**Kick-off: robot for unloading tube lasers**

Builders of tube-laser cells want to buy the unloading side from a catalogue. Today people lift the cut tubes out. We will offer a floor-standing six-axis robot arm with a gripper for long tubes, 300 a year. Some customers will fit their own tools.

**Arm**
- 280 kg on the flange, tool included. The load's centre may lie up to 500 mm from the wrist centre, measured straight, and up to 300 mm off the flange axis.
- Reach 3,103 mm, from the upright turning axis to the wrist centre.
- At least a full 360 degree turn of the base; 90 degrees a second or more on the first three axes.
- Repeats within ±0.5 mm at the flange.
- 25,000 hours with the tube gripper before a main gearbox is changed.
- Tool flange to ISO 9409-1-200-6-M12.

**Tubes**
- Steel, 40 x 50 x 2 mm, up to 4,280 mm long and 12.5 kg, often weakened by cut-outs. Cut lengths down to 1,500 mm must also be held.
- They lie up to 30 mm off to either side, with 40 mm free beneath.
- A tube must stay held at 2 g, and when air or power fails.

**Site**
- Anchored to concrete within a 1.8 m square.
- Arm without floor fixings and gripper: at most 2,000 kg, moved by a fork truck with 125 x 50 mm tines.
- 400 V three-phase, 3 kW on average; air at 6 bar. The control cabinet is a separate project.
- Steel dust and coolant mist: IP54, and IP67 at the wrist.

**Cost**
- Factory cost of arm and gripper below 55,000 euros. Keep special tooling in proportion to the volume.

**Design reasoning**

**What the shoulder has to hold**

I budget 110 kg for the wrist, 230 kg for the forearm and 200 kg for the lower arm. The wrist is rated at 1,700 N m, which is 280 kg at 0.62 m.

- About the elbow: (280 + 110) kg x 9.81 x 1.708 m = 6.5 kN m. The wrist moment and the forearm bring it to about 8.5.
- About the shoulder, from what hangs on the elbow: 620 kg x 9.81 x 1.05 m x sin 76° = 6.2 kN m, about 6.9 with the arm itself.

In a plain serial arm the shoulder drive carries both, about 15 kN m, plus an elbow drive of some 130 kg. A parallelogram separates them. J2 turns the lower arm. J3 sits opposite it in the turret and turns a 425 mm crank, whose rod moves the forearm. Both drives can then share one reducer size and one cheek plate, which serves the cost aim. The price is folding: the forearm stays within about 65 degrees of square to the lower arm.

A counterweight or balancer isn't needed while J2 gives 8.2 kN m against 6.9, and it would eat into the 2,000 kg.

**Six axes, need against supply**

| Axis | Needs, N m | Rated / peak, N m | Speed |
|---|---|---|---|
| J1 | acceleration only | 4,900 / 12,250 | 110°/s |
| J2 | 6,900 | 8,200 / 17,500 | 105°/s |
| J3 | 8,500 | 9,700 / 17,500 | 100°/s |
| J4, J5 | 1,370 | 1,700 / 4,200 | 125°/s |
| J6 | 820 | 950 / 2,400 | 205°/s |

J2 is typical: 40 N m x 228 x 0.9 = 8,200 N m, and 105°/s needs 3,990 of the motor's 4,000 rpm. J3 has a 50 N m motor, but its reducer limits it to 9,700. J4 to J6 are counted with the load alone; even all 110 kg of the wrist at 0.2 m would bring J5 only to 1,590. With about 5,000 kg m² at full reach, J1's peak torque gives full speed in 0.8 s. J2's brake holds 70 x 228 = 16 kN m.

All reducers are bought cycloidal units with main bearings of their own.

**Keeping the rod's pull out of the reducers**

At full fold the rod pulls 8,500 / (0.425 x cos 65°) = 47 kN. It runs 142 mm from the middle of the J3 reducer's bearings, so they would see 6.7 kN m of tilt, and about 14 at peak torque, against 15 allowed. I therefore run the crank on a spherical roller bearing, 130 x 200 x 52, on a steel journal shrunk into the lower arm, only 28 mm beside the rod. The rod is 72 x 56 mm ductile iron. Under this pull it is weakest in its eyes, with 26 mm either side of the bearing: 47 kN / (52 x 56 mm²) = 16 MPa. Taper rollers in both eyes are preloaded by graded spacers.

**More than a full turn, with a hard stop**

A 56 mm pin against a fixed 40 mm block at 314 mm radius costs (56 + 40) / 314 rad = 17.5 degrees, so a full turn is impossible. Instead the pin pushes a sliding dog along a channel on the base until, 86 mm past the middle, it meets a crush block. The controller ends at ±185 degrees and the dog at ±187. The block absorbs 115 kN x 82 mm = 9.4 kJ, the estimated energy at full speed with the load at the wrist centre. That leaves 3 mm of its stroke. With its centre 500 mm farther out, the load has 280 x (3.603² - 3.103²) = 940 kg m² more, which is 1.7 kJ at 110°/s, and a motor still driving at peak torque would add 12,250 N m x 82 / 314 = 3.2 kJ. Before any robot is released, both crush blocks must therefore be stronger, for about 16 kJ in the same 82 mm (the sum of 14.3 and a tenth for the estimated masses), and pin, dog and channel worked out for the 195 kN that this brings. The dog's tooth alone would then see 195 kN x 35.5 mm / 10,700 mm³ = 650 MPa at its root, about where its steel yields. J2 and J3 stop on similar crush buffers. J2's pair stops 2.7 kJ with 200 kN in 14 of its 19 mm; with the motor still driving at 95 kN it would need 2.7 / (200 - 95) = 26 mm. J3's has 1 mm to spare without such a push. Both need stronger cores before release, with the castings behind them and the rod, which already sees 300 MPa in such a stop, worked out to match. All are renewed after a crash.

**Gears that leave ±0.5 mm possible**

The J1 motor stands beside the axis, so cables can rise through the middle. Its spur pair has 0.24 mm backlash. Placed before the 55 : 1 reducer, this is 0.24 / 130 / 55 x 3,103 = 0.10 mm at the wrist. After the reducer it would be 5.7 mm. Unground teeth therefore suffice, which saves flank grinding: the J1 and J4 pairs are hobbed in tempered 42CrMo4, the others case-hardened.

**Wrist motors behind the elbow**

Three 13 kg motors at the wrist would add 39 x 9.81 x 1.708 = 650 N m to J3, over half of its margin. They go behind the elbow and drive three concentric tube shafts. The innermost would whirl at an estimated 900 rpm, and the shafts turn at up to 2,400. Nested ball bearings at the forearm's bolted joint roughly halve the span. Straight bevels turn the corners, set by shims.

**Castings and turned steel**

At 300 a year, sand casting suits the large hollow pieces: patterns cost little beside dies, and cores give the rooms for gears and cables. The shapes get 1.5 degree draft and 4 mm stock on machined faces. The base is cast iron; turret, lower arm, crank, rod and wrist are ductile iron. Forearm and extension are aluminium A356, since iron of the same walls would weigh over 2.5 times as much at J3's expense. Aluminium outgrows press fits when warm, so screwed rings clamp its shaft bearings. Steel bushes shrunk into the elbow let its shaft slide in and out. Pins and journals are turned and ground; flat plates are laser-cut.

**Floor plate and fork pockets**

J2 and J3 at peak put 35 kN m into the base. Anchors through its own screw pattern, 544 mm apart, would see 64 kN a row. A 1,565 x 1,480 x 25 mm plate spreads twelve anchors to rows 1.39 m apart: 25 kN a row. Four bolted box-section pockets, 160 x 60 mm inside and 144 mm wide beside their screw heads, take the tines.

**Holding a weakened tube**

Two grippers close enough for a 1,500 mm piece would leave 1,468 mm overhanging on a full tube. Three at 1,135 mm pitch leave 900 mm, and about a seventh of the tip deflection. Two neighbours span 1,345 mm, so they hold the short piece. Each gripper has its own 40 mm lift.

Each jaw opens 52 mm, and a rack and pinion centres the pair. At friction 0.15 and 2 g, each jaw needs 12.5 x 2 x 9.81 / (2 x 0.15 x 3) = 270 N; it has 1,150. Check valves trap the air, spring clamps lock the jaws, and finger lips reach 11 mm under the tube.

The frame is sawn aluminium profile, 50 x 100 mm, which needs no tooling. Cylinders, grippers and valves are bought.

**Cables and air**

Seven cables rise through a 76 mm bore and twist over 0.7 m: 185 / 0.7 = 264 degrees a metre. The arm harness, with the air hose in its sleeve, has free bows at shoulder and elbow. A 44 mm conduit runs along the forearm to the gripper, and with it fitted the controller must narrow J4 to J6.

**Assembly and service**

Plate, base and J1 stop come first, then J1 reducer, turret and motor. Lower arm and crank go between the cheeks together; reducers, cheek plates and motors follow from outside. The forearm hangs on one sliding shaft. Tail and rod follow, then J4 shaft, extension and wrist. The J5 and J6 shafts enter from the back and come out that way. Grease rooms have nipples and outlets.

**Check against the brief**

- Load, 280 kg at 500 and 300 mm: met at the drives, by the table; tilt on the bearings of the wrist's reducers and of J1's (35 kN m at peak) is to be checked against their makers' limits and tested.
- Reach: met. At J2's limit of 76 degrees it is 370 + 1,050 cos 14° + 1,720 cos 4.3° = 3,104 mm. A forearm 3 mm shorter would end at 3,101 mm, and need about 77.5 degrees for the full 3,103, too near the buffer at 79. The 3 mm lie in the forearm extension and the three shafts in it, and cost J3 some 11 N m.
- Turn: met, 370 degrees. Its hard stop: missed with the load's centre far out or the motor still driving; the model still lacks the stronger J1 crush blocks, with pin, dog and channel to match. Speed: met, 100°/s on the slowest.
- Repeatability: to be tested. J6's five meshes leave about 0.56 mm of play at the outer grippers, so tube ends will be less exact than the flange.
- Gearbox life: to be tested. If the shoulder reducer lasts 6,000 h at 7,000 N m and 15 rpm, J2 with this gripper (6,000 N m, 5 rpm) reaches 30,000 h. J3 has less to hold with it; J1's life is still to be worked out from its duty. J3 held at 8,500 N m by the full load would reach only about 9,400.
- Flange: met, six M12 on a 200 mm circle, 125 mm pilot.
- Tube lengths: met. Sideways error: met, 41 mm free. Room beneath: met, 32 mm used.
- Holding at 2 g: met by calculation. Whether a tube with cut-outs bears 1,150 N a jaw isn't shown: squeeze trials must tell if the jaws need a pressure regulator. Air or power failure: provided for, to be tested.
- Floor space: met, 1,565 mm of 1,800. Tines: met, 144 x 60 mm for 125 x 50.
- Mass: met, on an estimate of 1,600 to 1,740 kg.
- Power: 3 kW average to be tested. Air: 6 bar, met.
- IP54 and IP67: to be tested. At the wrist's far pivot only a ball bearing's own seals keep water out; IP67 needs a shaft seal there, which the model lacks.
- Cost: not costed; quotes must be set against the 55,000 euros before release. Shared shoulder parts, sand castings and unground gears serve it.

design.py (build123d, millimetres) builds the pieces and their assembly, and ends with product, the parts list, where each made piece names the folder of its shop programs. Its other words: bodies: what moves as one, the first standing still; joins: how the copies of a body hold; joints: a tree, each at 0 in the pose drawn; stops: copies that meet at the end of a range; loops: pins that close a linkage; couples: gears, screws, belts and cables; followers: pushed along until they touch; cables: drawn only; order: each copy with the way it comes from, and how far; show: about six seconds of the product at work; stands: false if it is held, hung or bolted down; mounted: what a wall, door or bench holds; pushed: stays until it is moved on; yearly: how many are made in a year; spec: the ratings, loads, sizes and flows of such a product; drives: what moves each axis; tools: tool points with their payload; tolerances: datums, sizes and fits that matter, by piece. Part 1 of 5:

FILE: design.py
"""Six-axis parallel-link handling robot, 280 kg at 3103 mm, on its floor plate, with a three-module tube gripper."""

import math
from contextlib import contextmanager
from dataclasses import dataclass, replace
from functools import cache

from build123d import *


# ---------------------------------------------------------------- axes and pose
J2_X, J2_Z = 370, 910  # shoulder, from J1 and from the mounting face
ARM, CRANK = 1050, 425  # sides of the parallelogram
RISE, FORE, HAND = 200, 1708, 270  # elbow to forearm axis, to wrist centre, to flange
J1_POSE, J2_POSE, J3_POSE, J6_POSE = 70, 23.5, 10.5, 20.5  # J2 forward, J3 down; the flange looks straight down
FLOOR_T = 25
J1_LIMIT, J2_LIMITS, OVERRUN = 185, (-75, 76), 3  # the controller's limits, and how far behind them J2's hard stops lie
FOLD_STOP = 65.3  # of J3 against J2, either way

STOCK = 4  # machining stock on castings
TIGHT, JOURNAL = 0.05, 0.015  # interference of a pressed shank, and of a bearing's seat
SNUG = 0.02  # play of a ground seat that slides
CLOSURE = 0.03  # a thin wall gives way by this to a press fit; a seat on its other side is ground to allow for it
LEAD = 1  # lead-in chamfer of seats, pilots and spigots
DRAFT = math.tan(math.radians(1.5))
PITCH = {4: 0.7, 5: 0.8, 6: 1, 8: 1.25, 10: 1.5, 12: 1.75, 16: 2, 20: 2.5}
CORE = {4: 3.3, 5: 4.2, 6: 5, 8: 6.8, 10: 8.5, 12: 10.2, 16: 14, 20: 17.5}
CLEAR = {4: 4.5, 5: 5.5, 6: 6.6, 8: 9, 10: 11, 12: 13.5, 16: 17.5, 20: 22}
SINK = {4: 8, 5: 10, 6: 11, 8: 15, 10: 18, 12: 20, 16: 26, 20: 40}
HEAD = {4: (7, 3), 5: (8.5, 4), 6: (10, 5), 8: (13, 6), 10: (16, 8), 12: (18, 10), 16: (24, 14), 20: (30, 17)}  # ISO 4762: across, key

UP, DOWN, FRONT, REAR, FAR, NEAR = (0, 0, 1), (0, 0, -1), (1, 0, 0), (-1, 0, 0), (0, 1, 0), (0, -1, 0)
FLIP = Rot(180, 0, 0)
BOTH = (-1, 1)


def frame(origin, z, x=None):
    """A place whose z looks the given way."""
    return Plane(origin, x or (FAR if abs(z[0]) == 1 else FRONT), z).location


TURRET_AT = Pos(0, 0, FLOOR_T)
BASE_AT = TURRET_AT * Rot(0, 0, -J1_POSE)
ARM_AT = TURRET_AT * Pos(J2_X, 0, J2_Z) * Rot(0, J2_POSE, 0)
CRANK_AT = TURRET_AT * Pos(J2_X, 0, J2_Z) * Rot(0, J3_POSE, 0)
ROD_AT = CRANK_AT * Pos(-CRANK, 0, 0) * Rot(0, J2_POSE - J3_POSE, 0)
FORE_AT = ARM_AT * Pos(0, 0, ARM) * Rot(0, J3_POSE - J2_POSE, 0)
WRIST_AT = FORE_AT * Pos(FORE, 0, RISE)
TILT_AT = WRIST_AT * Rot(0, -J3_POSE, 0)
TOOL_AT = TILT_AT * Pos(0, 0, -HAND) * Rot(0, 0, J6_POSE)


# ---------------------------------------------------------------- shapes that many pieces share
def spigot(d):
    """What slides into a milled pilot of this size."""
    return d - round(0.04 + d / 3000, 2)


def polar(r, angle):
    return r * math.cos(math.radians(angle)), r * math.sin(math.radians(angle))


def ring_of(r, count, first=0.0):
    return [polar(r, first + 360 * k / count) for k in range(count)]


def corners(x, y):
    return [(x, y), (-x, y), (-x, -y), (x, -y)]


def oblong(x0, x1, y0, y1, r):
    return [(x1 - r, y1 - r, r), (x0 + r, y1 - r, r), (x0 + r, y0 + r, r), (x1 - r, y0 + r, r)]


def level(z):
    return Plane.XY.offset(z)


def side(y):
    return Plane.XZ.offset(-y)


def across(x):
    return Plane.YZ.offset(x)


def belt(circles, inset=0.0):
    """The outline that a belt takes round circles (x, y, r), counter-clockwise; a negative r is a hollow."""
    circles = [(x, y, r - inset) for x, y, r in circles]
    after = circles[1:] + circles[:1]
    ways = [math.atan2(b[1] - a[1], b[0] - a[0]) - math.asin((b[2] - a[2]) / math.dist(a[:2], b[:2])) for a, b in zip(circles, after)]
    on = lambda c, way: (c[0] + c[2] * math.sin(way), c[1] - c[2] * math.cos(way))
    edges = []
    for k, (a, b) in enumerate(zip(circles, after)):
        wrap = (ways[k] - ways[k - 1]) % math.copysign(math.tau, a[2])
        edges += [Edge.make_three_point_arc(on(a, ways[k - 1]), on(a, ways[k - 1] + wrap / 2), on(a, ways[k])), Edge.make_line(on(a, ways[k]), on(b, ways[k]))]
    return Wire(edges)


def slab(circles, plane, start, end, parting=None, edge=0, inset=0.0):
    """A belt outline from one level of a plane to another, with draft away from the parting and rounded edges."""
    if parting is None:
        solid = Solid.extrude(plane(start) * Face(belt(circles, inset)), plane(end).origin - plane(start).origin)
    else:
        solid = Solid.make_loft([plane(h) * belt(circles, inset + abs(h - parting) * DRAFT) for h in sorted({start, parting, end})], ruled=True)
    rims = [e for e in solid.edges() for h in {start, end} - {parting} if abs(plane(h).to_local_coords(e @ 0.5).Z) < 1e-3]
    return solid.fillet(edge, rims) if edge else solid


def block(x0, x1, y0, y1, z0, z1):
    return Solid.make_box(x1 - x0, y1 - y0, z1 - z0, Plane((x0, y0, z0)))


def drum(d, z0, z1, at=Pos(), d1=None):
    """A cylinder, or a cone that ends at d1, along the z of a place."""
    return at * (Solid.make_cone(d / 2, d1 / 2, z1 - z0, level(z0)) if d1 else Solid.make_cylinder(d / 2, z1 - z0, level(z0)))


def half_section(points):
    """A profile (r, z) or (r, z, corner radius), to revolve about z."""
    face = Face(Wire.make_polygon([(p[0], 0, p[1]) for p in points]))
    for r, z, radius in (p for p in points if len(p) == 3):
        face = face.fillet_2d(radius, [face.vertices().sort_by_distance((r, 0, z))[0]])
    return face


def spun(points, at=Pos()):
    return at * Solid.revolve(half_section(points), 360, Axis.Z)


@dataclass(frozen=True)
class Seat:
    """A milled face or bore: its floor lies at the place, whose z looks at the cutter; a spigot stays standing in it.
    mouth: the height at which the bore or the spigot ends in its lead-in."""
    name: str
    at: Location
    d: float
    depth: float = STOCK + 1
    spigot: float = 0
    mouth: float = 0

    def rooms(self):
        room = drum(self.d, 0, self.depth, self.at)
        r, out = (self.spigot / 2, -1) if self.spigot else (self.d / 2, 1)
        free, top = r - out * LEAD / 2, self.mouth + LEAD / 2
        lead_in = [spun([(free, top - 2 * LEAD), (free + 2 * out * LEAD, top), (free, top)], self.at)] if self.mouth else []
        return [room - drum(self.spigot, 0, self.depth, self.at) if self.spigot else room, *lead_in]


@dataclass(frozen=True)
class Holes:
    """Like holes down the z of a place: drilled, reamed or tapped, under a counterbore that rises by sink.
    fine: the pitch of a fine thread, whose tap drill goes on to the depth through."""
    at: Location
    points: list
    d: float
    depth: float
    kind: str = "drill"
    sink: float = 0
    sink_d: float = 0
    fine: float = 0
    through: float = 0

    @property
    def drill(self):
        """Diameter and depth of the drilled hole."""
        if self.fine:
            return self.d - self.fine, self.through
        return {"tap": (CORE.get(self.d), self.depth + 3 * PITCH.get(self.d, 0)), "ream": (self.d - 0.25, self.depth + 0.5)}.get(self.kind, (self.d, self.depth))

    @property
    def places(self):
        return [self.at * Pos(x, y) for x, y in self.points]

    def bosses(self, d, height):
        return [drum(d + height / 2, -height, 0, at, d) for at in self.places]

    def rooms(self):
        d, deep = self.drill
        mouth = [(0, self.sink), (self.sink_d / 2, self.sink), (self.sink_d / 2, 0)] if self.sink else [(0, 0)]
        step = [(self.d / 2, -self.depth), (d / 2, -self.depth)] if deep > self.depth else []
        room = spun([*mouth, (self.d / 2, 0), *step, (d / 2, -deep), (0, -deep - 0.3 * d)])
        return [at * room for at in self.places]

    def threads(self):
        return [{"male": False, "d": self.d, "pitch": self.fine or PITCH[self.d], "from": at.position, "to": (at * Pos(0, 0, -self.depth)).position} for at in self.places]


@dataclass(frozen=True)
class Bolts:
    """Socket screws through a joint face, whose z looks at their heads."""
    at: Location
    points: list
    size: int
    length: int
    grip: float
    sink: float = 0

    def on(self, place):
        return replace(self, at=place * self.at)

    @property
    def clear(self):
        return Holes(self.at * Pos(0, 0, self.grip), self.points, CLEAR[self.size], self.grip + 1, "drill", self.sink, SINK[self.size])

    @property
    def tapped(self):
        return Holes(self.at, self.points, self.size, self.length - self.grip + 2 * PITCH[self.size], "tap")


def rooms(*features):
    return [room for feature in features for room in feature.rooms()]


def tooling(at, points, through, sink=11, sink_d=15):
    """Clamping holes through a casting, opened out so that the screws' heads lie under the stock"""
    return [Holes(at, points, 8.5, through + 1), Holes(at, points, sink_d, sink)]


PLUG_D, PLUG_PITCH, PLUG_L = 10, 1, 8  # DIN 906 M10x1


def outlet(at, points, through, sink=0):
    """A port for a taper plug. The thread ends in the wall, so the plug can't be wound through"""
    return Holes(at, points, PLUG_D, PLUG_L + 3 * PLUG_PITCH, "tap", sink, 2 * PLUG_D, PLUG_PITCH, through)


def zero_mark(at):
    """A drilled dot. Each axis has one on both its links, and they line up at its zero"""
    return Holes(at, [(0, 0)], 4, 3)


@dataclass(frozen=True)
class Turned:
    """A lathe piece along z from start: steps (diameter, to z), or (diameter, end diameter, to z) for a taper; edges are chamfered."""
    start: float
    outer: list
    inner: list = ()
    edge: float = 0.5

    def contour(self, steps, out):
        """(r, z) along the outside (out = 1) or the bore (out = -1)."""
        points, z = [], self.start
        for k, step in enumerate(steps):
            r0, r1, end = step[0] / 2, step[-2] / 2, step[-1]
            before = steps[k - 1][-2] / 2 if k else -out * math.inf
            after = steps[k + 1][0] / 2 if k + 1 < len(steps) else -out * math.inf
            points += [(r0 - out * self.edge, z), (r0, z + self.edge)] if r0 == r1 and out * (r0 - before) > self.edge else [(r0, z)]
            points += [(r1, end - self.edge), (r1 - out * self.edge, end)] if r0 == r1 and out * (r1 - after) > self.edge else [(r1, end)]
            z = end
        return list(dict.fromkeys(points))

    def section(self):
        bore = self.contour(self.inner, -1) or [(0, self.start), (0, self.outer[-1][-1])]
        return half_section(self.contour(self.outer, 1) + bore[::-1])


def half_tooth(module, teeth, r, pressure, backlash):
    """Half the angle that an involute tooth spans at radius r."""
    involute = lambda a: math.tan(a) - a
    base = module * teeth / 2 * math.cos(pressure)
    return (math.pi / 2 - backlash / module) / teeth + involute(pressure) - involute(math.acos(min(base / r, 1)))


@dataclass(frozen=True)
class Teeth:
    """Hobbed 20 degree teeth of a gear or spline, from z = start to end; a gap lies on +x."""
    module: float
    count: int
    start: float
    end: float
    backlash: float = 0.1  # off each wheel; behind a reducer a mesh adds 0.3 minutes of arc at most

    @property
    def d(self):
        return self.module * (self.count + 2)

    def flank(self):
        """One side of a gap: the root that the hob's rounded tip leaves, then the involute."""
        m, pitch_r, pressure = self.module, self.module * self.count / 2, math.radians(20)
        nose, points = m / 4, []
        flat = math.pi * m / 4 + self.backlash / 2 - m * math.tan(pressure) - nose / math.cos(pressure)
        for slope in map(math.radians, (90, 60, 40, 28, 21)):
            slide = m / math.tan(slope)
            x, y = pitch_r - m - nose * math.sin(slope), slide + nose * math.cos(slope)
            points.append(polar(math.hypot(x, y), math.degrees(math.atan2(y, x) + (flat - slide) / pitch_r)))
        low = math.hypot(*points[-1])
        radii = [low + (pitch_r + 1.2 * m - low) * k / 4 for k in range(1, 5)]
        return points + [polar(r, 180 / self.count - math.degrees(half_tooth(m, self.count, r, pressure, self.backlash))) for r in radii]

    def rooms(self):
        left = [Vector(x, y, self.start) for x, y in self.flank()]
        right = [Vector(p.X, -p.Y, p.Z) for p in left]
        gap = Face(Wire([Edge.make_spline(left), Edge.make_line(left[-1], right[-1]), Edge.make_spline(right[::-1]), Edge.make_line(right[0], left[0])]))
        room = Solid.extrude(gap, (0, 0, self.end - self.start))
        return [Rot(0, 0, 360 * k / self.count) * room for k in range(self.count)]


def spline(d, start, end):
    return Teeth(1, d - 2, start, end, 0.03)


@dataclass(frozen=True)
class Splineway:
    """A broached module 1 spline, tight on the major diameter d, in a bore of d - 4."""
    d: int
    start: float
    end: float
    tight: float = TIGHT

    def outline(self):
        count = self.d - 2
        flank = [(r, math.degrees(half_tooth(1, count, r, math.radians(20), 0))) for r in (self.d / 2 - 2.2, self.d / 2 - 1.3, self.d / 2 - 0.6, (self.d - self.tight) / 2)]
        return [polar(r, 360 * (k + 0.5) / count + way * half) for k in range(count) for way in BOTH for r, half in flank[::-way]]

    def rooms(self):
        return [Solid.extrude(Face(Wire.make_polygon([(x, y, self.start) for x, y in self.outline()])), (0, 0, self.end - self.start))]


def meshed(count, turned, mate, toward):
    """How far to turn a gear of mate teeth that lies in direction toward from one of count teeth."""
    return toward + 180 - (180 - (toward - turned) * count) / mate


# ---------------------------------------------------------------- standard parts
@cache
def make_screw(size, length):
    head, key = HEAD[size]
    with BuildPart() as screw:
        revolve(half_section([(0, -length), (size / 2, -length), (size / 2, 0), (head / 2, 0), (head / 2, 0.9 * size), (head / 2 - 0.1 * size, size), (0, size)]), Axis.Z)
        with BuildSketch(level(size)):
            RegularPolygon(key / 2, 6, major_radius=False)
        extrude(amount=-0.55 * size, mode=Mode.SUBTRACT)
    return screw.part


@cache
def make_set_screw(size):
    with BuildPart() as screw:  # ISO 4026, as long as it is thick
        revolve(half_section([(0, -size), (size / 2 - 0.6, -size), (size / 2, 0.6 - size), (size / 2, 0), (0, 0)]), Axis.Z)
        with BuildSketch():
            RegularPolygon(size / 4, 6, major_radius=False)
        extrude(amount=-0.39 * size, mode=Mode.SUBTRACT)
    return screw.part


@cache
def make_taper_plug():
    r, cone = PLUG_D / 2, PLUG_L / 32
    with BuildPart() as plug:  # 1 : 16
        revolve(half_section([(0, -PLUG_L), (r - cone - 0.6, -PLUG_L), (r - cone, 0.6 - PLUG_L), (r, 0), (0, 0)]), Axis.Z)
        with BuildSketch():
            RegularPolygon(PLUG_D / 4, 6, major_radius=False)
        extrude(amount=-PLUG_L / 2, mode=Mode.SUBTRACT)
    return plug.part


FLAT_RINGS = {"Base washer": (21, 37, 3), "Hard washer": (13, 24, 2.5), "Elbow shim": (100, 125, 1), "J5 bevel shim": (50, 62, 0.5), "J6 bevel shim": (30, 42, 0.5)}  # bore, outside, thickness; ISO 7089 and DIN 988


@cache
def make_flat_ring(name):
    bore, d, t = FLAT_RINGS[name]
    with BuildPart() as ring:
        with BuildSketch():
            Circle(d / 2)
            Circle(bore / 2, mode=Mode.SUBTRACT)
        extrude(amount=t)
    return ring.part


SQUEEZED, GROOVE_W = 0.78, 1.4  # of an O-ring's cord


def cord(d):
    return 3 if d > 220 else 2


def face_groove(d, at=Pos()):
    """Room for an O-ring of bore d, sunk along the z of a place."""
    return drum(d + 2 * GROOVE_W * cord(d), 0, SQUEEZED * cord(d), at) - drum(spigot(d), 0, cord(d), at)


def mouth_groove(d, face):
    """Room for an O-ring round a spigot, at the mouth of its pilot."""
    return Seat("O-ring groove", face * Pos(0, 0, -GROOVE_W * cord(d)), d + 2 * SQUEEZED * cord(d), GROOVE_W * cord(d) + 1)


@cache
def make_o_ring(d):
    with BuildPart() as ring:
        Torus((d + cord(d)) / 2, cord(d) / 2)
    return ring.part


# Sealed and greased for life: bore, outside, width. Those that are pressed on both rings have the C4 clearance that this takes
SEALED_BEARINGS = {6704: (20, 27, 4), 6707: (35, 44, 5), 6813: (65, 85, 10), 6906: (30, 47, 9), 6910: (50, 72, 12), 6912: (60, 85, 13), 6010: (50, 80, 16), 23026: (130, 200, 52)}
# Bore, outside, width, cup, cone, corner radii, grams of cup and cone; rollers, their diameter, the angles of race and roller, and the cones' apex
TAPER_BEARINGS = {32008: (40, 68, 19, 14.5, 19, 1, 1, 89, 181), 30214: (70, 125, 26.25, 21, 24, 2, 1.5, 412, 838)}
TAPER_ROLLERS = {32008: (22, 6.6, 13.856, 12.358, -114.304, 126.157), 30214: (20, 12.9, 15.996, 14.144, -179.922, 199.5)}
SEALS = {50: (68, 7), 60: (80, 8), 80: (100, 10), 85: (110, 12)}  # by shaft: outside, width


@cache
def make_sealed_bearing(number, outer):
    bore, d, w = SEALED_BEARINGS[number]
    mid, ball = (bore + d) / 4, (d - bore) / 8
    race = lambda gap: [(mid + ball / 2 + gap, w - 0.5), (mid + ball / 2 + gap, w / 2 + ball), (mid + ball + gap, w / 2), (mid + ball / 2 + gap, w / 2 - ball), (mid + ball / 2 + gap, 0.5)]
    r, land = (d / 2, mid + ball) if outer else (bore / 2, mid - ball)
    with BuildPart() as ring:  # balls or rollers, cage and seals go with the inner ring
        revolve(half_section([(land, 0.5), (land, 0), (r, 0), (r, w), (land, w), (land, w - 0.5), *race(0.08 * outer)]), Axis.Z)
    return ring.part


@cache
def make_taper_bearing(number, outer):
    """The cup's back lies on z = 0, the cone's at the full width."""
    (bore, d, w, cup, cone, bore_r, cup_r, *_), (count, roller, race, lean, apex, reach) = TAPER_BEARINGS[number], TAPER_ROLLERS[number]
    slope = lambda angle: math.tan(math.radians(angle))
    with BuildPart() as ring:
        if outer:
            revolve(half_section([(0.04 - apex * slope(race), 0), (d / 2, 0, cup_r), (d / 2, cup), (0.04 + (cup - apex) * slope(race), cup)]), Axis.Z)
        else:
            low, high, cage, flare = w - 0.87 * cone, w - 0.19 * cone, (bore + d) / 4 + 0.2 * roller, 0.41 * cone * slope(lean)
            r0, r1 = ((z - apex) * slope(2 * lean - race) + 0.05 for z in (low, high))
            revolve(half_section([(cage + s * flare - sheet, (low + high) / 2 + s * 0.41 * cone) for s in BOTH for sheet in (0, 0.12 * roller)[::s]]), Axis.Z)
            ends = reach - 0.34 * cone, reach + 0.34 * cone
            add([drum(2 * ends[0] * slope(race - lean), *ends, Rot(0, 0, 360 * k / count) * Pos(0, 0, apex) * Rot(0, lean, 0), 2 * ends[1] * slope(race - lean)) for k in range(count)])
            revolve(half_section([(bore / 2, w - cone), (r0 + 0.12 * roller, w - cone), (r0 + 0.12 * roller, low), (r0, low), (r1, high), (r1 + 0.35 * roller, high), (r1 + 0.35 * roller, w), (bore / 2, w, bore_r)]), Axis.Z)
    return ring.part


@cache
def make_seal(shaft):
    d, w = SEALS[shaft]
    r, out = shaft / 2, d / 2
    with BuildPart() as seal:  # its open side, +z, faces the grease; spring and dust lip are left off
        revolve(half_section([(r + 2, 0), (out, 0), (out, w), (out - 2, w), (out - 2, 2), (r + 3.5, 2), (r + 3, w - 1), (r, w - 1.5), (r, w - 3)]), Axis.Z)
    return seal.part


@cache
def make_grease_nipple():
    with BuildPart() as nipple:  # DIN 71412 A, M6
        revolve(half_section([(0, 3), (1.25, 3), (1.25, -5.5), (2.4, -5.5), (3, -4.9), (3, 3), (2.45, 4.4), (2.45, 5.8), (3.25, 6.8), (3.25, 7.9), (1.6, 10.5), (0, 10.5)]), Axis.Z)
        with BuildSketch():
            RegularPolygon(3.5, 6, major_radius=False, rotation=30)
        extrude(amount=3)
    return nipple.part


DOWEL_D, DOWEL_L, DOWEL_SET = 12, 30, 18
# A diamond pin only clocks a piece that a dowel or spigot locates. Its two lands stand across the line between the holes,
# so their distance may scatter; the press holds it by its flats
DIAMOND_D, DIAMOND_LAND, DIAMOND_FLANK = 11.88, 2, 30


def dowel_seats(at, points):
    """In the piece that holds the dowels; the place's z looks out of its face."""
    return Holes(at, points, DOWEL_D, DOWEL_SET, "ream")


def dowel_holes(at, points, depth=14):
    """In the piece that goes onto them, from the same place."""
    return Holes(at * FLIP, [(x, -y) for x, y in points], DOWEL_D, depth, "ream")


@cache
def make_dowel():
    with BuildPart() as dowel:
        Cylinder(DOWEL_D / 2, DOWEL_L, align=(Align.CENTER, Align.CENTER, Align.MIN))
        chamfer(dowel.edges().filter_by(GeomType.CIRCLE), 0.5)
    return dowel.part


@cache
def make_diamond_pin():
    shank, head, slope = DOWEL_D / 2, DIAMOND_D / 2, math.tan(math.radians(DIAMOND_FLANK))
    waist = (DIAMOND_LAND + slope * math.sqrt(DIAMOND_D ** 2 - DIAMOND_LAND ** 2)) / 2
    with BuildPart() as pin:  # the lands look along y
        revolve(half_section([(0, 0), (shank - 0.5, 0), (shank, 0.5), (shank, DOWEL_SET), (head, DOWEL_SET), (head, DOWEL_L - 2 * LEAD), (head - LEAD, DOWEL_L), (0, DOWEL_L)]), Axis.Z)
        with BuildSketch(level(DOWEL_SET)):
            Circle(DOWEL_D)
            Polygon((waist, 0), (0, waist / slope), (-waist, 0), (0, -waist / slope), mode=Mode.SUBTRACT)
        extrude(amount=DOWEL_L - DOWEL_SET, mode=Mode.SUBTRACT)
    return pin.part


# ---------------------------------------------------------------- servo motors: flange face on z = 0, shaft along +z, plugs toward +x
@dataclass(frozen=True)
class Motor:
    square: float
    flange: float
    pilot: float
    circle: float
    screw: tuple
    shaft: float
    shaft_l: float
    key: float
    length: float
    cap_d: float
    cap_l: float

    @property
    def bolts(self):
        return Bolts(FLIP, ring_of(self.circle / 2, 4, 45), *self.screw, self.flange)

    @property
    def power_plug(self):
        return self.square / 2 + 42, 0, 28 - self.length

    @property
    def coder_plug(self):
        return self.cap_d / 2 + 24, 0, -self.length - 16

    def keyway(self, start, end):
        """DIN 6885 keyway of a hub on this shaft."""
        return block(0, self.shaft / 2 + 3.3, -self.key / 2, self.key / 2, start, end)


MAIN_MOTOR = Motor(174, 20, 114.3, 200, (12, 40), 35, 70, 10, 225, 168, 55)
J3_MOTOR = replace(MAIN_MOTOR, length=265)  # the same frame with a longer stack, for the axis that holds the most
WRIST_MOTOR = Motor(130, 14, 110, 145, (8, 30), 24, 40, 8, 205, 104, 42)
END_SHIELD, BRAKE_L, MOTOR_WALL, MOTOR_RING = 24, 40, 10, 116


@cache
def make_motor_housing(m):
    with BuildPart() as housing:
        with BuildSketch():
            RectangleRounded(m.square, m.square, 10)
        extrude(amount=-m.flange)
        with BuildSketch():
            Rectangle(m.square - 2, m.square - 2)
            Rectangle(m.circle - 2 * m.screw[0] - 2, m.circle - 2 * m.screw[0] - 2, rotation=45, mode=Mode.INTERSECT)
        extrude(amount=-m.length)
        add(drum(spigot(m.pilot), 0, 5))
        plug = frame(m.power_plug, FRONT)
        add([plug * block(-21, 21, -21, 21, -46, -30), drum(32, -30, 0, plug)])
        add(drum(m.square - 2 * MOTOR_WALL, 10 - m.length, -END_SHIELD), mode=Mode.SUBTRACT)
        add([drum(m.shaft + 5.1, -m.length, 5), drum(2 * m.shaft + 0.1, -20.1, -3.9), face_groove(MOTOR_RING, FLIP), *m.bolts.clear.rooms()], mode=Mode.SUBTRACT)
    return housing.part


@cache
def make_motor_stator(m):
    out, bore, top, low = m.square / 2 - MOTOR_WALL, m.square / 4 + 1, -END_SHIELD - 3, BRAKE_L + 20 - m.length
    with BuildPart() as stator:  # laminations and winding heads
        revolve(half_section([(bore, low + 15), (bore + 4, low, 4), (out - 6, low, 4), (out, low + 15), (out, top - 15), (out - 6, top, 4), (bore + 4, top, 4), (bore, top - 15)]), Axis.Z)
    return stator.part


@cache
def make_motor_rotor(m):
    with BuildPart() as rotor:  # shaft, front bearing, magnets, brake disc, code disc and key
        add([drum(m.shaft, 0, m.shaft_l), drum(m.shaft + 5, -m.length - 8, 7), drum(2 * m.shaft, -20, -4)])
        add([drum(m.square / 2, BRAKE_L + 35 - m.length, -END_SHIELD - 18), drum(m.square * 0.6, BRAKE_L - 2 - m.length, BRAKE_L + 3 - m.length), drum(56, -m.length - 8, -m.length - 6)])
        add(block(0, m.shaft / 2 + 3, -m.key / 2, m.key / 2, 14, m.shaft_l - 3))
    return rotor.part


@cache
def make_motor_brake(m):
    with BuildPart() as brake:  # magnet, armature and pressure plate round the disc
        add(drum(m.square - 2 * MOTOR_WALL, 10 - m.length, 10 + BRAKE_L - m.length))
        add([drum(m.shaft + 12, -m.length, 0), drum(m.square * 0.6 + 4, BRAKE_L - 2.2 - m.length, BRAKE_L + 3.2 - m.length)], mode=Mode.SUBTRACT)
    return brake.part


@cache
def make_encoder_board(m):
    z = -m.length - 14
    with BuildPart() as board:  # with its read head, processor and plug
        add(drum(m.cap_d - 24, z - 1.6, z))
        add([block(16, 28, -6, 6, z, z + 5), block(-20, -4, -8, 8, z - 4, z - 1.6), block(22, 32, -10, 10, z - 7, z - 1.6)])
    return board.part


@cache
def make_encoder_cap(m):
    crown = -m.length - 0.72 * m.cap_l
    with BuildPart() as cap:
        with BuildSketch(level(-m.length)) as outline:
            RegularPolygon(m.cap_d / 2, 8, major_radius=False, rotation=22.5)
            fillet(outline.vertices(), 12)
        extrude(amount=crown + m.length)
        fillet(cap.edges().group_by(Axis.Z)[0], 6)
        add(slab([(x, y, 10) for x, y in ring_of(m.cap_d * 0.3 - 8, 8, 22.5)], level, -m.length - m.cap_l, crown, crown, 4))
        add(drum(18, -28, 0, frame(m.coder_plug, FRONT)))
        add(drum(m.cap_d - 24, crown + 4, -m.length), mode=Mode.SUBTRACT)
    return cap.part


# ---------------------------------------------------------------- cycloidal reducers: carrier face on z = 0, the unit toward +z
@dataclass(frozen=True, eq=False)
class Reducer:
    flange_d: float
    flange: tuple
    body_d: float
    length: float
    core: float  # length of the carrier with its gears
    carrier_d: float
    pilot: float
    sun_d: float
    case_bolts: Bolts
    carrier_bolts: Bolts
    kg: float
    ring: float = 0  # O-ring in the carrier's face, where that closes a grease room
    ports: list = ()  # ways for the grease through the carrier

    @property
    def crank_r(self):
        return (self.sun_d + self.carrier_d) / 4 - 1

    @property
    def throw(self):
        return round(self.carrier_d / 180, 1)

    def posts(self, gap, z0, z1):
        r, w = 0.365 * self.carrier_d, 0.05 * self.carrier_d + gap
        return [slab([(*polar(r, a - 18), w), (*polar(r, a), w), (*polar(r, a + 18), w)], level, z0, z1) for a in (60, 180, 300)]


RING_PINS, DISC_AT, DISC_T, REAR_PLATE, PLANETS_AT = 40, (0.35, 0.5), 0.14, (0.65, 0.84), (0.87, 0.98)  # as parts of the core's length
J1_MOTOR_WAY, J1_PLUG_WAY = 222, 150
J1_RING_R, GREASE_PORTS = 178, ring_of(108, 3, 60)
# Sixteen screws hold the turret all round: fourteen in the open, and two in the floor of the J1 motor's well
J1_WELL_BOLTS = Bolts(FLIP, [polar(J1_RING_R, J1_MOTOR_WAY + 12 * s) for s in BOTH], 16, 45, 20)
J1_REDUCER = Reducer(520, (5, 55), 440, 150, 150, 400, 290, 136, Bolts(frame((0, 0, 55), DOWN), ring_of(241, 16), 16, 60, 33, 17),
                     Bolts(FLIP, [polar(J1_RING_R, J1_MOTOR_WAY + a) for a in range(50, 311, 20)], 16, 70, 44, 20), 140, 300, ring_of(95, 3, 60))
ARM_REDUCER = Reducer(395, (40, 75), 340, 155, 155, 306, MAIN_MOTOR.pilot, 56, Bolts(frame((0, 0, 75), DOWN), ring_of(184, 16), 16, 60, 35),
                      Bolts(FLIP, [polar(135, a + b) for a in range(0, 360, 90) for b in range(-30, 31, 15)], 16, 60, 35), 98, 230, GREASE_PORTS)
J4_REDUCER = Reducer(265, (3, 72), 214, 100, 100, 190, 120, 64, Bolts(frame((0, 0, 72), DOWN), ring_of(119, 12, 15), 10, 80, 58, 11),
                     Bolts(FLIP, ring_of(85, 12, 15), 12, 50, 31, 8), 24, 145)
J5_REDUCER = Reducer(232, (52, 74), 190, 100, 100, 176, 100, 36, Bolts(Pos(0, 0, 52), ring_of(105, 12, 15), 10, 30, 11, 11),
                     Bolts(Pos(), [polar(64, a + b) for a in (60, 180, 300) for b in (-17, 0, 17)], 12, 100, 84), 17, 145, ring_of(36, 3, 60))
J6_REDUCER = Reducer(216, (3, 72), 178, 77, 66, 166, 80, 28, Bolts(frame((0, 0, 72), DOWN), ring_of(98, 12, 15), 8, 75, 60, 9),
                     Bolts(FLIP, ring_of(73, 9), 10, 25, 9, 11), 14)
SPLINE_L, RELIEF_L, SLIP = 22, 14, 0.08  # a spline that slides is smaller by SLIP
J4_SPLINE, J5_SPLINE, J6_SPLINE, J4_TRACK = 50, 35, 20, 60
J6_OUTLET = outlet(frame((0, 0, -4), DOWN), [polar(27, 60)], 28)  # in the carrier, reached through the tool flange
CENTRE_GEAR_BOLTS = Bolts(Pos(), ring_of(60, 8), 8, 30, 16, 9)


def main_bearings(u, r):
    """The line between carrier and case, round the two angular-contact races."""
    w = 0.05 * u.core
    return [[(r, z - w), (r + min(w, 4), z), (r, z + w)] for z in (0.22 * u.core, 0.75 * u.core)]


@cache
def make_reducer_case(u):
    bore, body, (z0, z1), first = u.carrier_d / 2 + 0.1, spigot(u.body_d) / 2, u.flange, min(u.flange[0], 5)
    front, rear = main_bearings(u, bore)
    nose = [(body, z0), (body, first + LEAD), (body - LEAD, first)] if z0 > first else []
    with BuildPart() as case:
        revolve(half_section([(bore, first), *front, *rear, (bore, u.length), (body - LEAD, u.length), (body, u.length - LEAD), (body, z1), (u.flange_d / 2, z1), (u.flange_d / 2, z0), *nose]), Axis.Z)
        with BuildSketch(level(DISC_AT[0] * u.core)):
            with PolarLocations(bore, RING_PINS, 4.5):
                Circle(2.5 * u.throw)
        extrude(amount=(DISC_AT[1] + DISC_T - DISC_AT[0]) * u.core)
        if u in (ARM_REDUCER, J5_REDUCER):  # the case turns, and its spider keeps the input shaft in
            add([drum(u.sun_d + 8, u.core - 0.9, u.core + 4), *(Rot(0, 0, a) * block(0, bore + 5, -12, 12, u.core, u.core + 4) for a in (0, 120, 240))])
        add([face_groove(u.body_d, u.case_bolts.at), *rooms(u.case_bolts.clear, *[J5_COVER_BOLTS.tapped] * (u is J5_REDUCER))], mode=Mode.SUBTRACT)
    return case.part


def carrier_threads(u):
    ring = u.carrier_bolts.tapped
    return {J1_REDUCER: [ring, J1_WELL_BOLTS.tapped], J5_REDUCER: [], J6_REDUCER: [ring, J6_OUTLET]}.get(u, [ring])


@cache
def make_reducer_carrier(u):
    r, bore, web, (z0, z1) = u.carrier_d / 2, u.sun_d / 2 + 0.05, (DISC_AT[0] - 0.01) * u.core, (k * u.core for k in REAR_PLATE)
    front, rear = main_bearings(u, r)
    with BuildPart() as carrier:
        revolve(half_section([(bore, -4), (spigot(u.pilot) / 2 - 0.5, -4), (spigot(u.pilot) / 2, -3.5), (spigot(u.pilot) / 2, 0), (r, 0), *front, (r, web), (bore, web)]), Axis.Z)
        add(u.posts(0, web, z0))
        revolve(half_section([(bore, z0), (r, z0), *rear, (r, z1), (bore, z1), (bore, z1 - 2.9), (bore + 3, z1 - 2.9), (bore + 3, z0 + 2.9), (bore, z0 + 2.9)]), Axis.Z)
        add([drum(0.1 * u.carrier_d, 0.24 * u.core, z1, Pos(x, y)) for x, y in ring_of(u.crank_r, 3)], mode=Mode.SUBTRACT)
        add(rooms(*carrier_threads(u) or [u.carrier_bolts.clear]), mode=Mode.SUBTRACT)
        if u.ring:
            add(face_groove(u.ring), mode=Mode.SUBTRACT)
        if u.ports:
            add([drum(6, -4, z1, Pos(x, y)) for x, y in u.ports], mode=Mode.SUBTRACT)
    return carrier.part


@cache
def make_reducer_disc(u):
    r, lobes = u.carrier_d / 2 - 4.6 * u.throw, RING_PINS - 1
    with BuildPart() as disc:  # the lobes are drawn just clear of the pins
        with BuildSketch():
            with BuildLine():
                for k in range(2 * lobes):
                    ThreePointArc(polar(r, 180 * k / lobes), polar(r + u.throw * (-1) ** k, 180 * (k + 0.5) / lobes), polar(r, 180 * (k + 1) / lobes))
            make_face()
            Circle(u.sun_d / 2 + 2 * u.throw, mode=Mode.SUBTRACT)
            with PolarLocations(u.crank_r, 3):
                Circle(0.075 * u.carrier_d, mode=Mode.SUBTRACT)
        extrude(amount=DISC_T * u.core)
        add(u.posts(2 * u.throw, 0, u.core), mode=Mode.SUBTRACT)
    return disc.part


@cache
def make_reducer_crankshaft(u):
    with BuildPart() as crank:  # two eccentrics half a turn apart, and the planet wheel at its pitch circle
        add(drum(0.1 * u.carrier_d, 0.24 * u.core, PLANETS_AT[1] * u.core))
        add([drum(0.15 * u.carrier_d, z * u.core, (z + DISC_T) * u.core, Pos(way * u.throw, 0)) for z, way in zip(DISC_AT, BOTH)])
        add(drum(2 * u.crank_r - u.sun_d - 0.6, *(k * u.core for k in PLANETS_AT)))
    return crank.part


@cache
def make_reducer_input(u):
    with BuildPart() as shaft:
        add([drum(u.sun_d, 2, u.core - 1), drum(u.sun_d + 6, REAR_PLATE[0] * u.core + 3, REAR_PLATE[1] * u.core - 3)])
        if u is J1_REDUCER:  # hollow, with a face and pilot for the centre gear
            add([drum(u.sun_d, TURRET_Z - GEAR_Z, 2), drum(CENTRE_GEAR.inner[0][0] - SNUG, TURRET_Z - GEAR_Z - 8, 0)])
            add([drum(PIPE_D + 4, -u.core, u.core), *CENTRE_GEAR_BOLTS.on(J1_INPUT_FACE).tapped.rooms()], mode=Mode.SUBTRACT)
        elif u is ARM_REDUCER:  # keyed to the motor's shaft
            add(drum(u.sun_d, -24, 2))
            add([drum(MAIN_MOTOR.shaft, -24, 38), MAIN_MOTOR.keyway(-24, 38)], mode=Mode.SUBTRACT)
        elif u is J4_REDUCER:  # hollow, splined to the outer drive shaft, with a hardened and ground track for the seal
            end = J4_SOCKET + SPLINE_L
            add([drum(J4_TRACK, 2, end - 4), drum(J4_TRACK, end - 4, end, d1=J4_TRACK - 3)])
            add([drum(J4_SPLINE - 4, 0, 2 * u.core), *Splineway(J4_SPLINE, J4_SOCKET, J4_SOCKET + SPLINE_L).rooms()], mode=Mode.SUBTRACT)
        else:  # a splined stub for its bevel gear
            stub = spline(J5_SPLINE, -4 - SPLINE_L, -4) if u is J5_REDUCER else spline(J6_SPLINE, u.core + 2, u.core + 2 + SPLINE_L)
            add([drum(stub.d, stub.start, stub.end), drum(u.sun_d, min(stub.end, 2), max(stub.start, 3))])
            add(stub.rooms(), mode=Mode.SUBTRACT)
    return shaft.part


# ---------------------------------------------------------------- floor plate and base (x toward the base's front, z = 0 the mounting face)
FLOOR_X, FLOOR_Y = (-850, 715), (-740, 740)  # as wide as the laser's table allows
ANCHORS = Holes(Pos(), [(x, 695 * s) for x in (630, 165, -300, -765) for s in BOTH] + [(x, 232 * s) for x in (630, -765) for s in BOTH], 22, FLOOR_T + 1)
BASE_HALF, BASE_TOP, BASE_WALL, BASE_SOLE, BASE_BACK = 310, 265, 16, 3, -508
TUB_Z, PIPE_D, PIPE_SEAT = 155, 90, 88
PIPE_AT, PIPE_BOLTS = Pos(0, 0, TUB_Z + 3), Bolts(Pos(), ring_of(53, 4, 45), 6, 12, 4)
FEET = corners(243, 243)
BASE_FLANGE = 32
BASE_BOLTS = Bolts(Pos(), corners(272, 212) + corners(212, 272), 20, 55, BASE_FLANGE + FLAT_RINGS["Base washer"][2])
FLOOR_HOLES = replace(BASE_BOLTS.tapped, depth=FLOOR_T + 6)
BASE_DOWELS = FEET[::2]
FLOOR_DOWELS = dowel_seats(Pos(), BASE_DOWELS)
PANEL_AT = frame((BASE_BACK, 0, 112), REAR)
PANEL, PANEL_T, PANEL_WINDOW = (490, 160), 4, oblong(-222, 222, 56, 168, 15)
PANEL_BOLTS = Bolts(PANEL_AT, corners(233, 68) + corners(80, 68), 6, 16, PANEL_T)
BASE_BLOCKS = [(oblong(-125, 125, -308, 308, 30), 200), (oblong(-475, -150, -190, 190, 30), 228), (oblong(-502, -400, -305, 305, 30), 215)]  # side pads, cable tunnel, connector box
EARTH_AT, EARTH_BOLT = frame((-455, -245, BASE_BLOCKS[2][1]), UP, REAR), Bolts(Pos(), [(0, 0)], 8, 12, 1.2)  # on a spot left bare of paint
TURRET_Z = BASE_TOP + J1_REDUCER.flange[1]
J1_AT = frame((0, 0, TURRET_Z), DOWN)
J1_DRAIN = outlet(frame((0, 304, TUB_Z + 8), FAR), [(0, 0)], 82)  # the old grease leaves here, under the reducer
STOP_R, STOP_PIN_D, J1_STOP, ROOF_Z, ROOF_RIB = 314, 56, 187, BASE_BLOCKS[1][1], 36
DOG, DOG_TOOTH, CRUSH_BLOCK, DOG_PLAY = (80, 120, 39), (40, 40, 90), (80, 130, 39), 1
DOG_X, DOG_RAIL, DOG_SOLE_T, DOG_FRAME_T, DOG_KEEPER_T, NECK_CLEAR = -320, 34, 5, 20, 15, 267
DOG_AT = Pos(DOG_X, 0, ROOF_Z + DOG_SOLE_T)
DOG_TRAVEL = round(polar(STOP_R, J1_STOP - 180)[1] + (STOP_PIN_D + DOG_TOOTH[1]) / 2)
CHANNEL = (DOG[0] + 2 * DOG_PLAY, DOG[1] + 2 * (DOG_TRAVEL + CRUSH_BLOCK[1]))
DOG_FRAME, RAIL_X = [size + 2 * DOG_RAIL for size in CHANNEL], (CHANNEL[0] + DOG_RAIL) / 2
RAIL_BOLTS = Bolts(Pos(DOG_X, 0, ROOF_Z), [(RAIL_X, 150 * s) for s in BOTH], 16, 70, DOG_SOLE_T + 2 * DOG_FRAME_T)
KEEPER_BOLTS = Bolts(RAIL_BOLTS.at, [(-RAIL_X, y) for y in range(-150, 151, 75)], 16, 90, RAIL_BOLTS.grip + DOG_KEEPER_T)
# The seven cables through J1 are clamped in the base and on the turret, and twist over the 0.7 m between
HARNESS_D, LEAD_D, BUNDLE_R, CLAMP_T = 32, {"power": 18, "coder": 8}, 26, 16
BUNDLE = {"J1": {"power": 160, "coder": 195}, "J2": {"power": 270, "coder": 235}, "J3": {"power": 60, "coder": 95}}  # round the arm harness
BUNDLE_BOLTS = Bolts(Pos(), ring_of(76, 2, 90), 8, 30, CLAMP_T)
BASE_BUNDLE_AT = frame((-310, -60, 100), REAR, DOWN)
BASE_SEATS = [*(Seat("foot", frame((x, y, 0), DOWN), 130, STOCK + 1) for x, y in FEET), Seat("reducer face", Pos(0, 0, BASE_TOP), 540),
              Seat("reducer pilot", Pos(0, 0, BASE_TOP - 22), J1_REDUCER.body_d, 23, mouth=22), Seat("pipe boss", PIPE_AT, 132), Seat("pipe bore", Pos(0, 0, TUB_Z - 18), PIPE_SEAT, 22),
              mouth_groove(PIPE_SEAT, PIPE_AT)]
BASE_CLAMPS = [Holes(Pos(0, 0, 33), corners(150, 288), 10, 34, "tap")]  # jacking screws
BASE_HOLES = [replace(BASE_BOLTS.clear, d=24), PANEL_BOLTS.tapped, PIPE_BOLTS.on(PIPE_AT).tapped, J1_REDUCER.case_bolts.on(J1_AT).tapped, replace(EARTH_BOLT.on(EARTH_AT).tapped, depth=BASE_WALL + 3),
              *(Holes(frame((0, 308 * s, 110), (0, s, 0)), corners(80, 55), 12, 26, "tap") for s in BOTH), J1_DRAIN, *(replace(bolts.tapped, depth=ROOF_RIB + 4) for bolts in (RAIL_BOLTS, KEEPER_BOLTS)),
              replace(BUNDLE_BOLTS.on(BASE_BUNDLE_AT).tapped, depth=BASE_WALL + 3), dowel_holes(Pos(), BASE_DOWELS), zero_mark(frame((0, -304, 180), NEAR))]


def make_floor_plate():
    with BuildPart() as plate:
        add(slab(oblong(*FLOOR_X, *FLOOR_Y, 15), level, -FLOOR_T, 0))
        add(rooms(ANCHORS, FLOOR_HOLES, FLOOR_DOWELS), mode=Mode.SUBTRACT)
    return plate.part


@cache
def make_anchor():
    with BuildPart() as anchor:  # stud, washer and nut; the part in the concrete is left off
        add([drum(20, -FLOOR_T, 45), drum(44, 0, 4)])
        with BuildSketch(level(4)):
            RegularPolygon(15, 6, major_radius=False)
        extrude(amount=18)
    return anchor.part

@cache
def base_body():
    with BuildPart() as body:
        add(slab(oblong(-BASE_HALF, BASE_HALF, -BASE_HALF, BASE_HALF, 25), level, BASE_SOLE, BASE_FLANGE, BASE_SOLE, 5))
        revolve(half_section([(0, BASE_SOLE), (304, BASE_SOLE), (297, 175, 200), (264, BASE_TOP - 6), (263, BASE_TOP + STOCK), (0, BASE_TOP + STOCK)]), Axis.Z)
        ledge = slab(oblong(DOG_X, DOG_X + DOG_FRAME[0] / 2 + 4, -160, 160, 5), level, ROOF_Z, BASE_TOP, BASE_TOP)
        add(ledge - drum(2 * NECK_CLEAR - 3, ROOF_Z, BASE_TOP, d1=2 * NECK_CLEAR - 5), mode=Mode.SUBTRACT)
        add([slab(outline, level, BASE_SOLE, top, BASE_SOLE, 10) for outline, top in BASE_BLOCKS])
        add([drum(120, -STOCK, BASE_SOLE, Pos(x, y), 124) for x, y in FEET])
        add(slab(oblong(-250, 250, 28, 196, 12), across, BASE_BACK, BASE_BACK + 20))
    return body.part


@cache
def base_room():
    with BuildPart() as room:  # the cable room under the reducer's tub, open to the floor and the panel
        revolve(half_section([(0, -10), (288, -10), (281, 170, 180), (266, 222), (0, 222)]), Axis.Z)
        add([slab(outline, level, -10, top - BASE_WALL, -10, 5, BASE_WALL) for outline, top in BASE_BLOCKS])
        add(slab(PANEL_WINDOW, across, BASE_BACK - 5, BASE_BACK + 40))
        revolve(half_section([(0, TUB_Z - BASE_WALL), (240, TUB_Z - BASE_WALL, 20), (240, 230), (0, 230)]), Axis.Z, mode=Mode.SUBTRACT)
        add(drum(28, -74, 0, J1_DRAIN.at), mode=Mode.SUBTRACT)
        add(BASE_BUNDLE_AT * (slab(oblong(-126, 66, -92, 92, 12), level, -BASE_WALL, 0) - drum(92, -BASE_WALL, 0)), mode=Mode.SUBTRACT)  # web for the cable clamp
        add([RAIL_BOLTS.at * slab(oblong(s * RAIL_X - 24, s * RAIL_X + 24, -185, 185, 8), level, -ROOF_RIB, 0, edge=5) for s in BOTH], mode=Mode.SUBTRACT)  # ribs under the stop's rails
        pilot, pipe = J1_REDUCER.body_d / 2 - STOCK, PIPE_SEAT / 2 - STOCK
        revolve(half_section([(0, 100), (pipe, 100), (pipe, TUB_Z + 3 + STOCK), (61, TUB_Z + 3 + STOCK), (65, TUB_Z), (225, TUB_Z, 6), (225, BASE_TOP - 24), (pilot, BASE_TOP - 15), (pilot, BASE_TOP + 10), (0, BASE_TOP + 10)]), Axis.Z)
    return room.part


def make_base():
    with BuildPart() as base:
        add(base_body())
        add(base_room(), mode=Mode.SUBTRACT)
        add(rooms(*BASE_SEATS), mode=Mode.SUBTRACT)
        add(rooms(*BASE_CLAMPS, *BASE_HOLES), mode=Mode.SUBTRACT)
    return base.part


def make_stop_dog():
    with BuildPart() as dog:
        with BuildSketch():
            Rectangle(*DOG[:2])
        extrude(amount=DOG[2])
        with BuildSketch():
            Rectangle(*DOG_TOOTH[:2], align=(Align.MIN, Align.CENTER))
        extrude(amount=DOG_TOOTH[2])
    return dog.part


def dog_frame_outline():
    """The stop's plates are hollowed where they pass the base's neck."""
    with BuildSketch() as outline:
        RectangleRounded(*DOG_FRAME, 12)
        with Locations((-DOG_X, 0)):
            Circle(NECK_CLEAR, mode=Mode.SUBTRACT)
        with Locations(*RAIL_BOLTS.points, *KEEPER_BOLTS.points):
            Circle(CLEAR[RAIL_BOLTS.size] / 2, mode=Mode.SUBTRACT)
    return outline.sketch


def make_dog_sole():
    with BuildPart() as sole:
        extrude(dog_frame_outline(), DOG_SOLE_T)
    return sole.part


@cache
def make_dog_frame():
    with BuildPart() as plate:  # two of them make the channel's depth, which is too much for the laser
        extrude(dog_frame_outline(), DOG_FRAME_T)
        with BuildSketch():
            RectangleRounded(*CHANNEL, 4)
        extrude(amount=DOG_FRAME_T, mode=Mode.SUBTRACT)
    return plate.part


def make_dog_keeper():
    with BuildPart() as keeper:  # holds the dog and the crush blocks down
        with BuildSketch():
            add(Face(belt(oblong(-DOG_FRAME[0] / 2, -3 * DOG_PLAY, -DOG_FRAME[1] / 2, DOG_FRAME[1] / 2, 12))))
            with Locations(*KEEPER_BOLTS.points):
                Circle(CLEAR[KEEPER_BOLTS.size] / 2, mode=Mode.SUBTRACT)
        extrude(amount=DOG_KEEPER_T)
    return keeper.part


@cache
def make_crush_block():
    with BuildPart() as core:
        with BuildSketch():
            RectangleRounded(*CRUSH_BLOCK[:2], 4)
        extrude(amount=CRUSH_BLOCK[2])
    return core.part


@cache
def make_bundle_clamp():
    with BuildPart() as clamp:  # its two halves and their rubber insert are drawn as one
        with BuildSketch():
            Circle(50)
            add(Face(belt([(x, y, 14) for x, y in BUNDLE_BOLTS.points])))
            Circle(HARNESS_D / 2, mode=Mode.SUBTRACT)
            for kind, d in LEAD_D.items():
                with Locations(*[polar(BUNDLE_R, leads[kind]) for leads in BUNDLE.values()]):
                    Circle(d / 2, mode=Mode.SUBTRACT)
        extrude(amount=CLAMP_T)
        add(BUNDLE_BOLTS.clear.rooms(), mode=Mode.SUBTRACT)
    return clamp.part


# Connector panel (its own z looks out of the base)
SOCKETS_AT, SOCKET_CUT = [Pos(x, 0, PANEL_T) for x in (-150, -85, -20)], (35, 84)
SOCKET_BOLTS = Bolts(Pos(), corners(16, 51.5), 4, 8, 4)  # size 16B bulkhead housing: 32 x 103
BATTERY_AT, BATTERY_CUT, CELLS, CELL = Pos(130, 0, PANEL_T), (82, 82), corners(18, 18), (33, 61)  # IEC LR20
BATTERY_BOLTS = Bolts(Pos(), [(-50, 0), (50, 0)], 4, 10, 6)
UNION_AT, UNION_D = Pos(38, 0, PANEL_T), 16
PANEL_HOLES = [*(SOCKET_BOLTS.on(at).tapped for at in SOCKETS_AT), BATTERY_BOLTS.on(BATTERY_AT).tapped]


def make_connector_panel():
    with BuildPart() as panel:
        with BuildSketch():
            RectangleRounded(*PANEL, 8)
            with Locations(*PANEL_BOLTS.points):
                Circle(CLEAR[PANEL_BOLTS.size] / 2, mode=Mode.SUBTRACT)
            with Locations(*[(at.position.X, 0) for at in SOCKETS_AT]):
                RectangleRounded(*SOCKET_CUT, 2, mode=Mode.SUBTRACT)
            with Locations((BATTERY_AT.position.X, 0)):
                RectangleRounded(*BATTERY_CUT, 2, mode=Mode.SUBTRACT)
            with Locations((UNION_AT.position.X, 0)):
                Circle(UNION_D / 2 + 0.25, mode=Mode.SUBTRACT)
        extrude(amount=PANEL_T)
        add(rooms(*PANEL_HOLES), mode=Mode.SUBTRACT)
    return panel.part


@cache
def make_connector():
    with BuildPart() as connector:  # bulkhead housing, insert and hood
        add([slab(oblong(-22, 22, -57, 57, 4), level, 0, 4), slab(oblong(-21.5, 21.5, -46.5, 46.5, 8), level, 4, 58, 4, 5), block(-17, 17, -40, 40, -14, 0)])
        add([block(-26, 26, y - 4, y + 4, 10, 34) for y in (-26, 26)])
        add(SOCKET_BOLTS.clear.rooms(), mode=Mode.SUBTRACT)
    return connector.part


LUG_END = (30, 0, 4.1)


def make_earth_lug():
    with BuildPart() as lug:
        add([slab([(0, 0, 8), (20, 0, 3)], level, 0, EARTH_BOLT.grip), drum(8, -10, 0, frame(LUG_END, FRONT))])
        add(drum(8.4, 0, 2), mode=Mode.SUBTRACT)
    return lug.part


def make_battery_box():
    with BuildPart() as box:
        add([slab(oblong(-58, 58, -46, 46, 6), level, 0, 3), slab(oblong(-40, 40, -40, 40, 10), level, -CELL[1] - 1, 0)])
        add([*(drum(CELL[0] + 1.4, 3 - CELL[1], 3, Pos(x, y)) for x, y in CELLS), *BATTERY_BOLTS.clear.rooms()], mode=Mode.SUBTRACT)
    return box.part


def make_battery_lid():
    with BuildPart() as lid:
        add(slab(oblong(-58, 58, -46, 46, 6), level, 3, BATTERY_BOLTS.grip))
        add(BATTERY_BOLTS.clear.rooms(), mode=Mode.SUBTRACT)
    return lid.part


@cache
def make_cell():
    with BuildPart() as cell:
        add([drum(CELL[0], 0, CELL[1] - 1.5), drum(9, 0, CELL[1])])
    return cell.part


def make_air_union():
    with BuildPart() as union:
        with BuildSketch():
            RegularPolygon(11, 6, major_radius=False)
        extrude(amount=8)
        add(drum(UNION_D, -16, 22))
        add(drum(7, -16, 22), mode=Mode.SUBTRACT)
    return union.part


def make_union_nut():
    with BuildPart() as nut:
        with BuildSketch():
            RegularPolygon(12, 6, major_radius=False)
            Circle(UNION_D / 2, mode=Mode.SUBTRACT)
        extrude(amount=8)
    return nut.part


# ---------------------------------------------------------------- J1 gearing
GEAR_Z, DOME_Z, J1_PAD_Z = 360, 414, 530
# The shop can't grind flanks, so the two fastest pairs, J1's and J4's (14 and 18 m/s), are hobbed from tempered steel and see no quench.
# At peak torque their flanks bear 650 and 420 MPa, of 750 without end. J1's centres may close by 0.33, and its pilots give 0.08
J1_BACKLASH = 0.12
CENTRE_TEETH, J1_PINION_TEETH = Teeth(2.5, 104, 0, 25, J1_BACKLASH), Teeth(2.5, 32, 28, 57, J1_BACKLASH)
J1_MOTOR_XY = polar(CENTRE_TEETH.module * (CENTRE_TEETH.count + J1_PINION_TEETH.count) / 2, J1_MOTOR_WAY)
J1_MOTOR_AT = Pos(*J1_MOTOR_XY, J1_PAD_Z) * Rot(0, 0, J1_PLUG_WAY) * FLIP
J1_INPUT_FACE = frame((0, 0, TURRET_Z - GEAR_Z), DOWN)
J1_WELL_AT = Pos(*J1_MOTOR_XY, TURRET_Z + J1_WELL_BOLTS.grip)
J1_PINION_AT = J1_WELL_AT * Pos(0, 0, -10)
PIPE_TRACK, PIPE_TOP = 85, 262  # the seal's track is hardened and ground, and a cone leads the lip onto it
CABLE_PIPE = Turned(-19, [(spigot(PIPE_SEAT), 0), (118, PIPE_BOLTS.grip), (PIPE_D, 233), (PIPE_TRACK, PIPE_TOP - 5), (PIPE_TRACK, PIPE_TRACK - 3.5, PIPE_TOP)], [(76, PIPE_TOP)])
CENTRE_GEAR = Turned(0, [(CENTRE_TEETH.d, 25)], [(102, 25)])
CENTRE_GEAR_PULLERS = Holes(Pos(0, 0, 25), ring_of(95, 4), 9, 26)
J1_KEYWAY = (130, 193)
J1_PINION = Turned(0, [(30 - JOURNAL, 9), (35, J1_PINION_TEETH.start), (J1_PINION_TEETH.d, J1_PINION_TEETH.end), (55, J1_KEYWAY[1])], [(18, 125), (MAIN_MOTOR.shaft, J1_KEYWAY[1])])  # its nose slides out of the bearing with the motor
J1_PINION_SCREW = Holes(frame((0, J1_PINION.outer[-1][0] / 2, 173), FAR), [(0, 0)], 10, 14, "tap")


def make_cable_pipe():
    with BuildPart() as pipe:
        revolve(CABLE_PIPE.section(), Axis.Z)
        add(PIPE_BOLTS.clear.rooms(), mode=Mode.SUBTRACT)
    return pipe.part


@cache
def make_pipe_grommet():
    r = CABLE_PIPE.inner[0][0] / 2 + 0.2
    with BuildPart() as grommet:
        revolve(half_section([(r - 2, -10), (r, -10), (r, 0), (r + 4, 0), (r + 4, 4), (r - 2, 4, 3)]), Axis.Z)
    return grommet.part


def make_centre_gear():
    with BuildPart() as gear:
        revolve(CENTRE_GEAR.section(), Axis.Z)
        add(rooms(CENTRE_TEETH, CENTRE_GEAR_BOLTS.clear, CENTRE_GEAR_PULLERS), mode=Mode.SUBTRACT)
    return gear.part


def make_j1_pinion():
    with BuildPart() as pinion:
        revolve(J1_PINION.section(), Axis.Z)
        add([*rooms(J1_PINION_TEETH, J1_PINION_SCREW), MAIN_MOTOR.keyway(*J1_KEYWAY)], mode=Mode.SUBTRACT)
    return pinion.part


# ---------------------------------------------------------------- turret
CHEEK_MID, CHEEK_OUT, CHEEK_IN, CHEEK_R, CHEEK_BORE, CHEEK_PILOT = -27.5, 312.5, 234.5, 258, 404, 412
DISC_R, DISC_Z, TURRET_WALL = 342, 326, 30
CHEEK = [(J2_X, J2_Z, CHEEK_R), (-310, 840, -400)]
CHEEK_FACE = [*CHEEK, (30, 545, 40), (30, 500, 40), (200, 500, 40), (320, 620, 120)]
CHEEK_FOOT = [*CHEEK, (-125, 425, 40), (-125, 385, 40), (130, 385, 40), (345, 590, 120)]
CHIN = [*CHEEK, (-125, 425, 40), (-125, 385, 40), (215, 385, 40), (345, 590, 152)]
POCKETS_X, POCKET_Y, POCKET_Z, POCKET, POCKET_WALL, POCKET_PLATE_T = (-88, 338), 300, 428, (140, 80, 180), 10, 12  # a tine runs through both pockets of its side
POCKETS_AT = [frame((x, POCKET_Y * s, POCKET_Z), (0, s, 0)) for s in BOTH for x in POCKETS_X]
POCKET_BOLTS = Bolts(Pos(), [(-36, 0), (36, 0)], 16, 45, POCKET_PLATE_T + POCKET_WALL)
POCKET_HOLES = [Holes(frame((0, 0, POCKET_PLATE_T), DOWN), POCKET_BOLTS.points, CLEAR[16], POCKET_WALL + 1), Holes(Pos(0, 0, POCKET_PLATE_T + POCKET[2]), POCKET_BOLTS.points, 25, POCKET_WALL + 1)]  # screws, driver
PLATES_AT = [frame((J2_X, CHEEK_MID + s * (CHEEK_OUT - STOCK), J2_Z), (0, s, 0)) for s in BOTH]  # near for J2, far for J3
PLATE_D, PLATE_T, PLATE_BOSS, PLATE_SPIGOT = 490, 18, 29, 6
PLATE_BOLTS = Bolts(Pos(), ring_of(222, 12, 15), 16, 40, 12, 8)
PLATE_DOWELS = ring_of(226, 2)
PLATE_TAPS = [polar(226, a) for a in (60, 120, 240, 300)]
CRANK_SLOT = (-8, 129)  # the crank hangs in it when the forearm points up
CHEEK_RIM, MARK_WAY = 6, Rot(0, 45, 0)
CHEEK_BOSSES = [Holes(frame((0, CHEEK_MID + s * (CHEEK_OUT + CHEEK_RIM), 0), (0, s, 0)), [(117, -s * 743), (87, -s * 672)], 10, 20, "tap") for s in BOTH]
CABLE_WINDOW = [(112, 592, 26), (84, 592, 26)]
# J2's stops: two buffers on a lip of the chin meet the arm's front, and two behind it a heel on the arm's hub. A pair holds the drive's
# peak torque (95 kN). Its cores give way at 200 kN, take the 2.7 kJ of arm, rotor and fall in 14 of their 19 mm, and are renewed
SHOULDER, HUB_R, BUFFER_D, BUFFER_STUD = Pos(J2_X, 0, J2_Z), 204, 70, (12, 16)
BUFFER_KINDS = {"Stop buffer": (30, 100, 19), "Fold buffer": (45, 125, 29)}  # height, kN, stroke
BUFFER_H = BUFFER_KINDS["Stop buffer"][0]
LIP_Y, HEEL_WAY, HEEL_R, FRONT_LEVER = (-162, -10), 150, 255, 185
FRONT_STOP_AT = SHOULDER * Rot(0, J2_LIMITS[1] + OVERRUN, 0) * frame((HUB_R + BUFFER_H, sum(LIP_Y) / 2, FRONT_LEVER), REAR, UP)
BACK_STOP_AT = SHOULDER * Rot(0, J2_LIMITS[0] - OVERRUN + HEEL_WAY, 0) * frame((HEEL_R, sum(LIP_Y) / 2, BUFFER_H), DOWN)
BUFFERS = [Holes(at, [(0, 38 * s) for s in BOTH], BUFFER_STUD[0], 20, "tap") for at in (FRONT_STOP_AT, BACK_STOP_AT)]
LIP = [*((p.X, p.Z) for at, x in ((FRONT_STOP_AT, 38), (FRONT_STOP_AT, -38), (BACK_STOP_AT, -38), (BACK_STOP_AT, 38)) for p in [(at * Pos(x, 0)).position]), (512, 590), (634, 706)]
STOP_PIN_AT, STOP_SOCKET = frame((STOP_R, 0, DISC_Z + 1), DOWN), 66
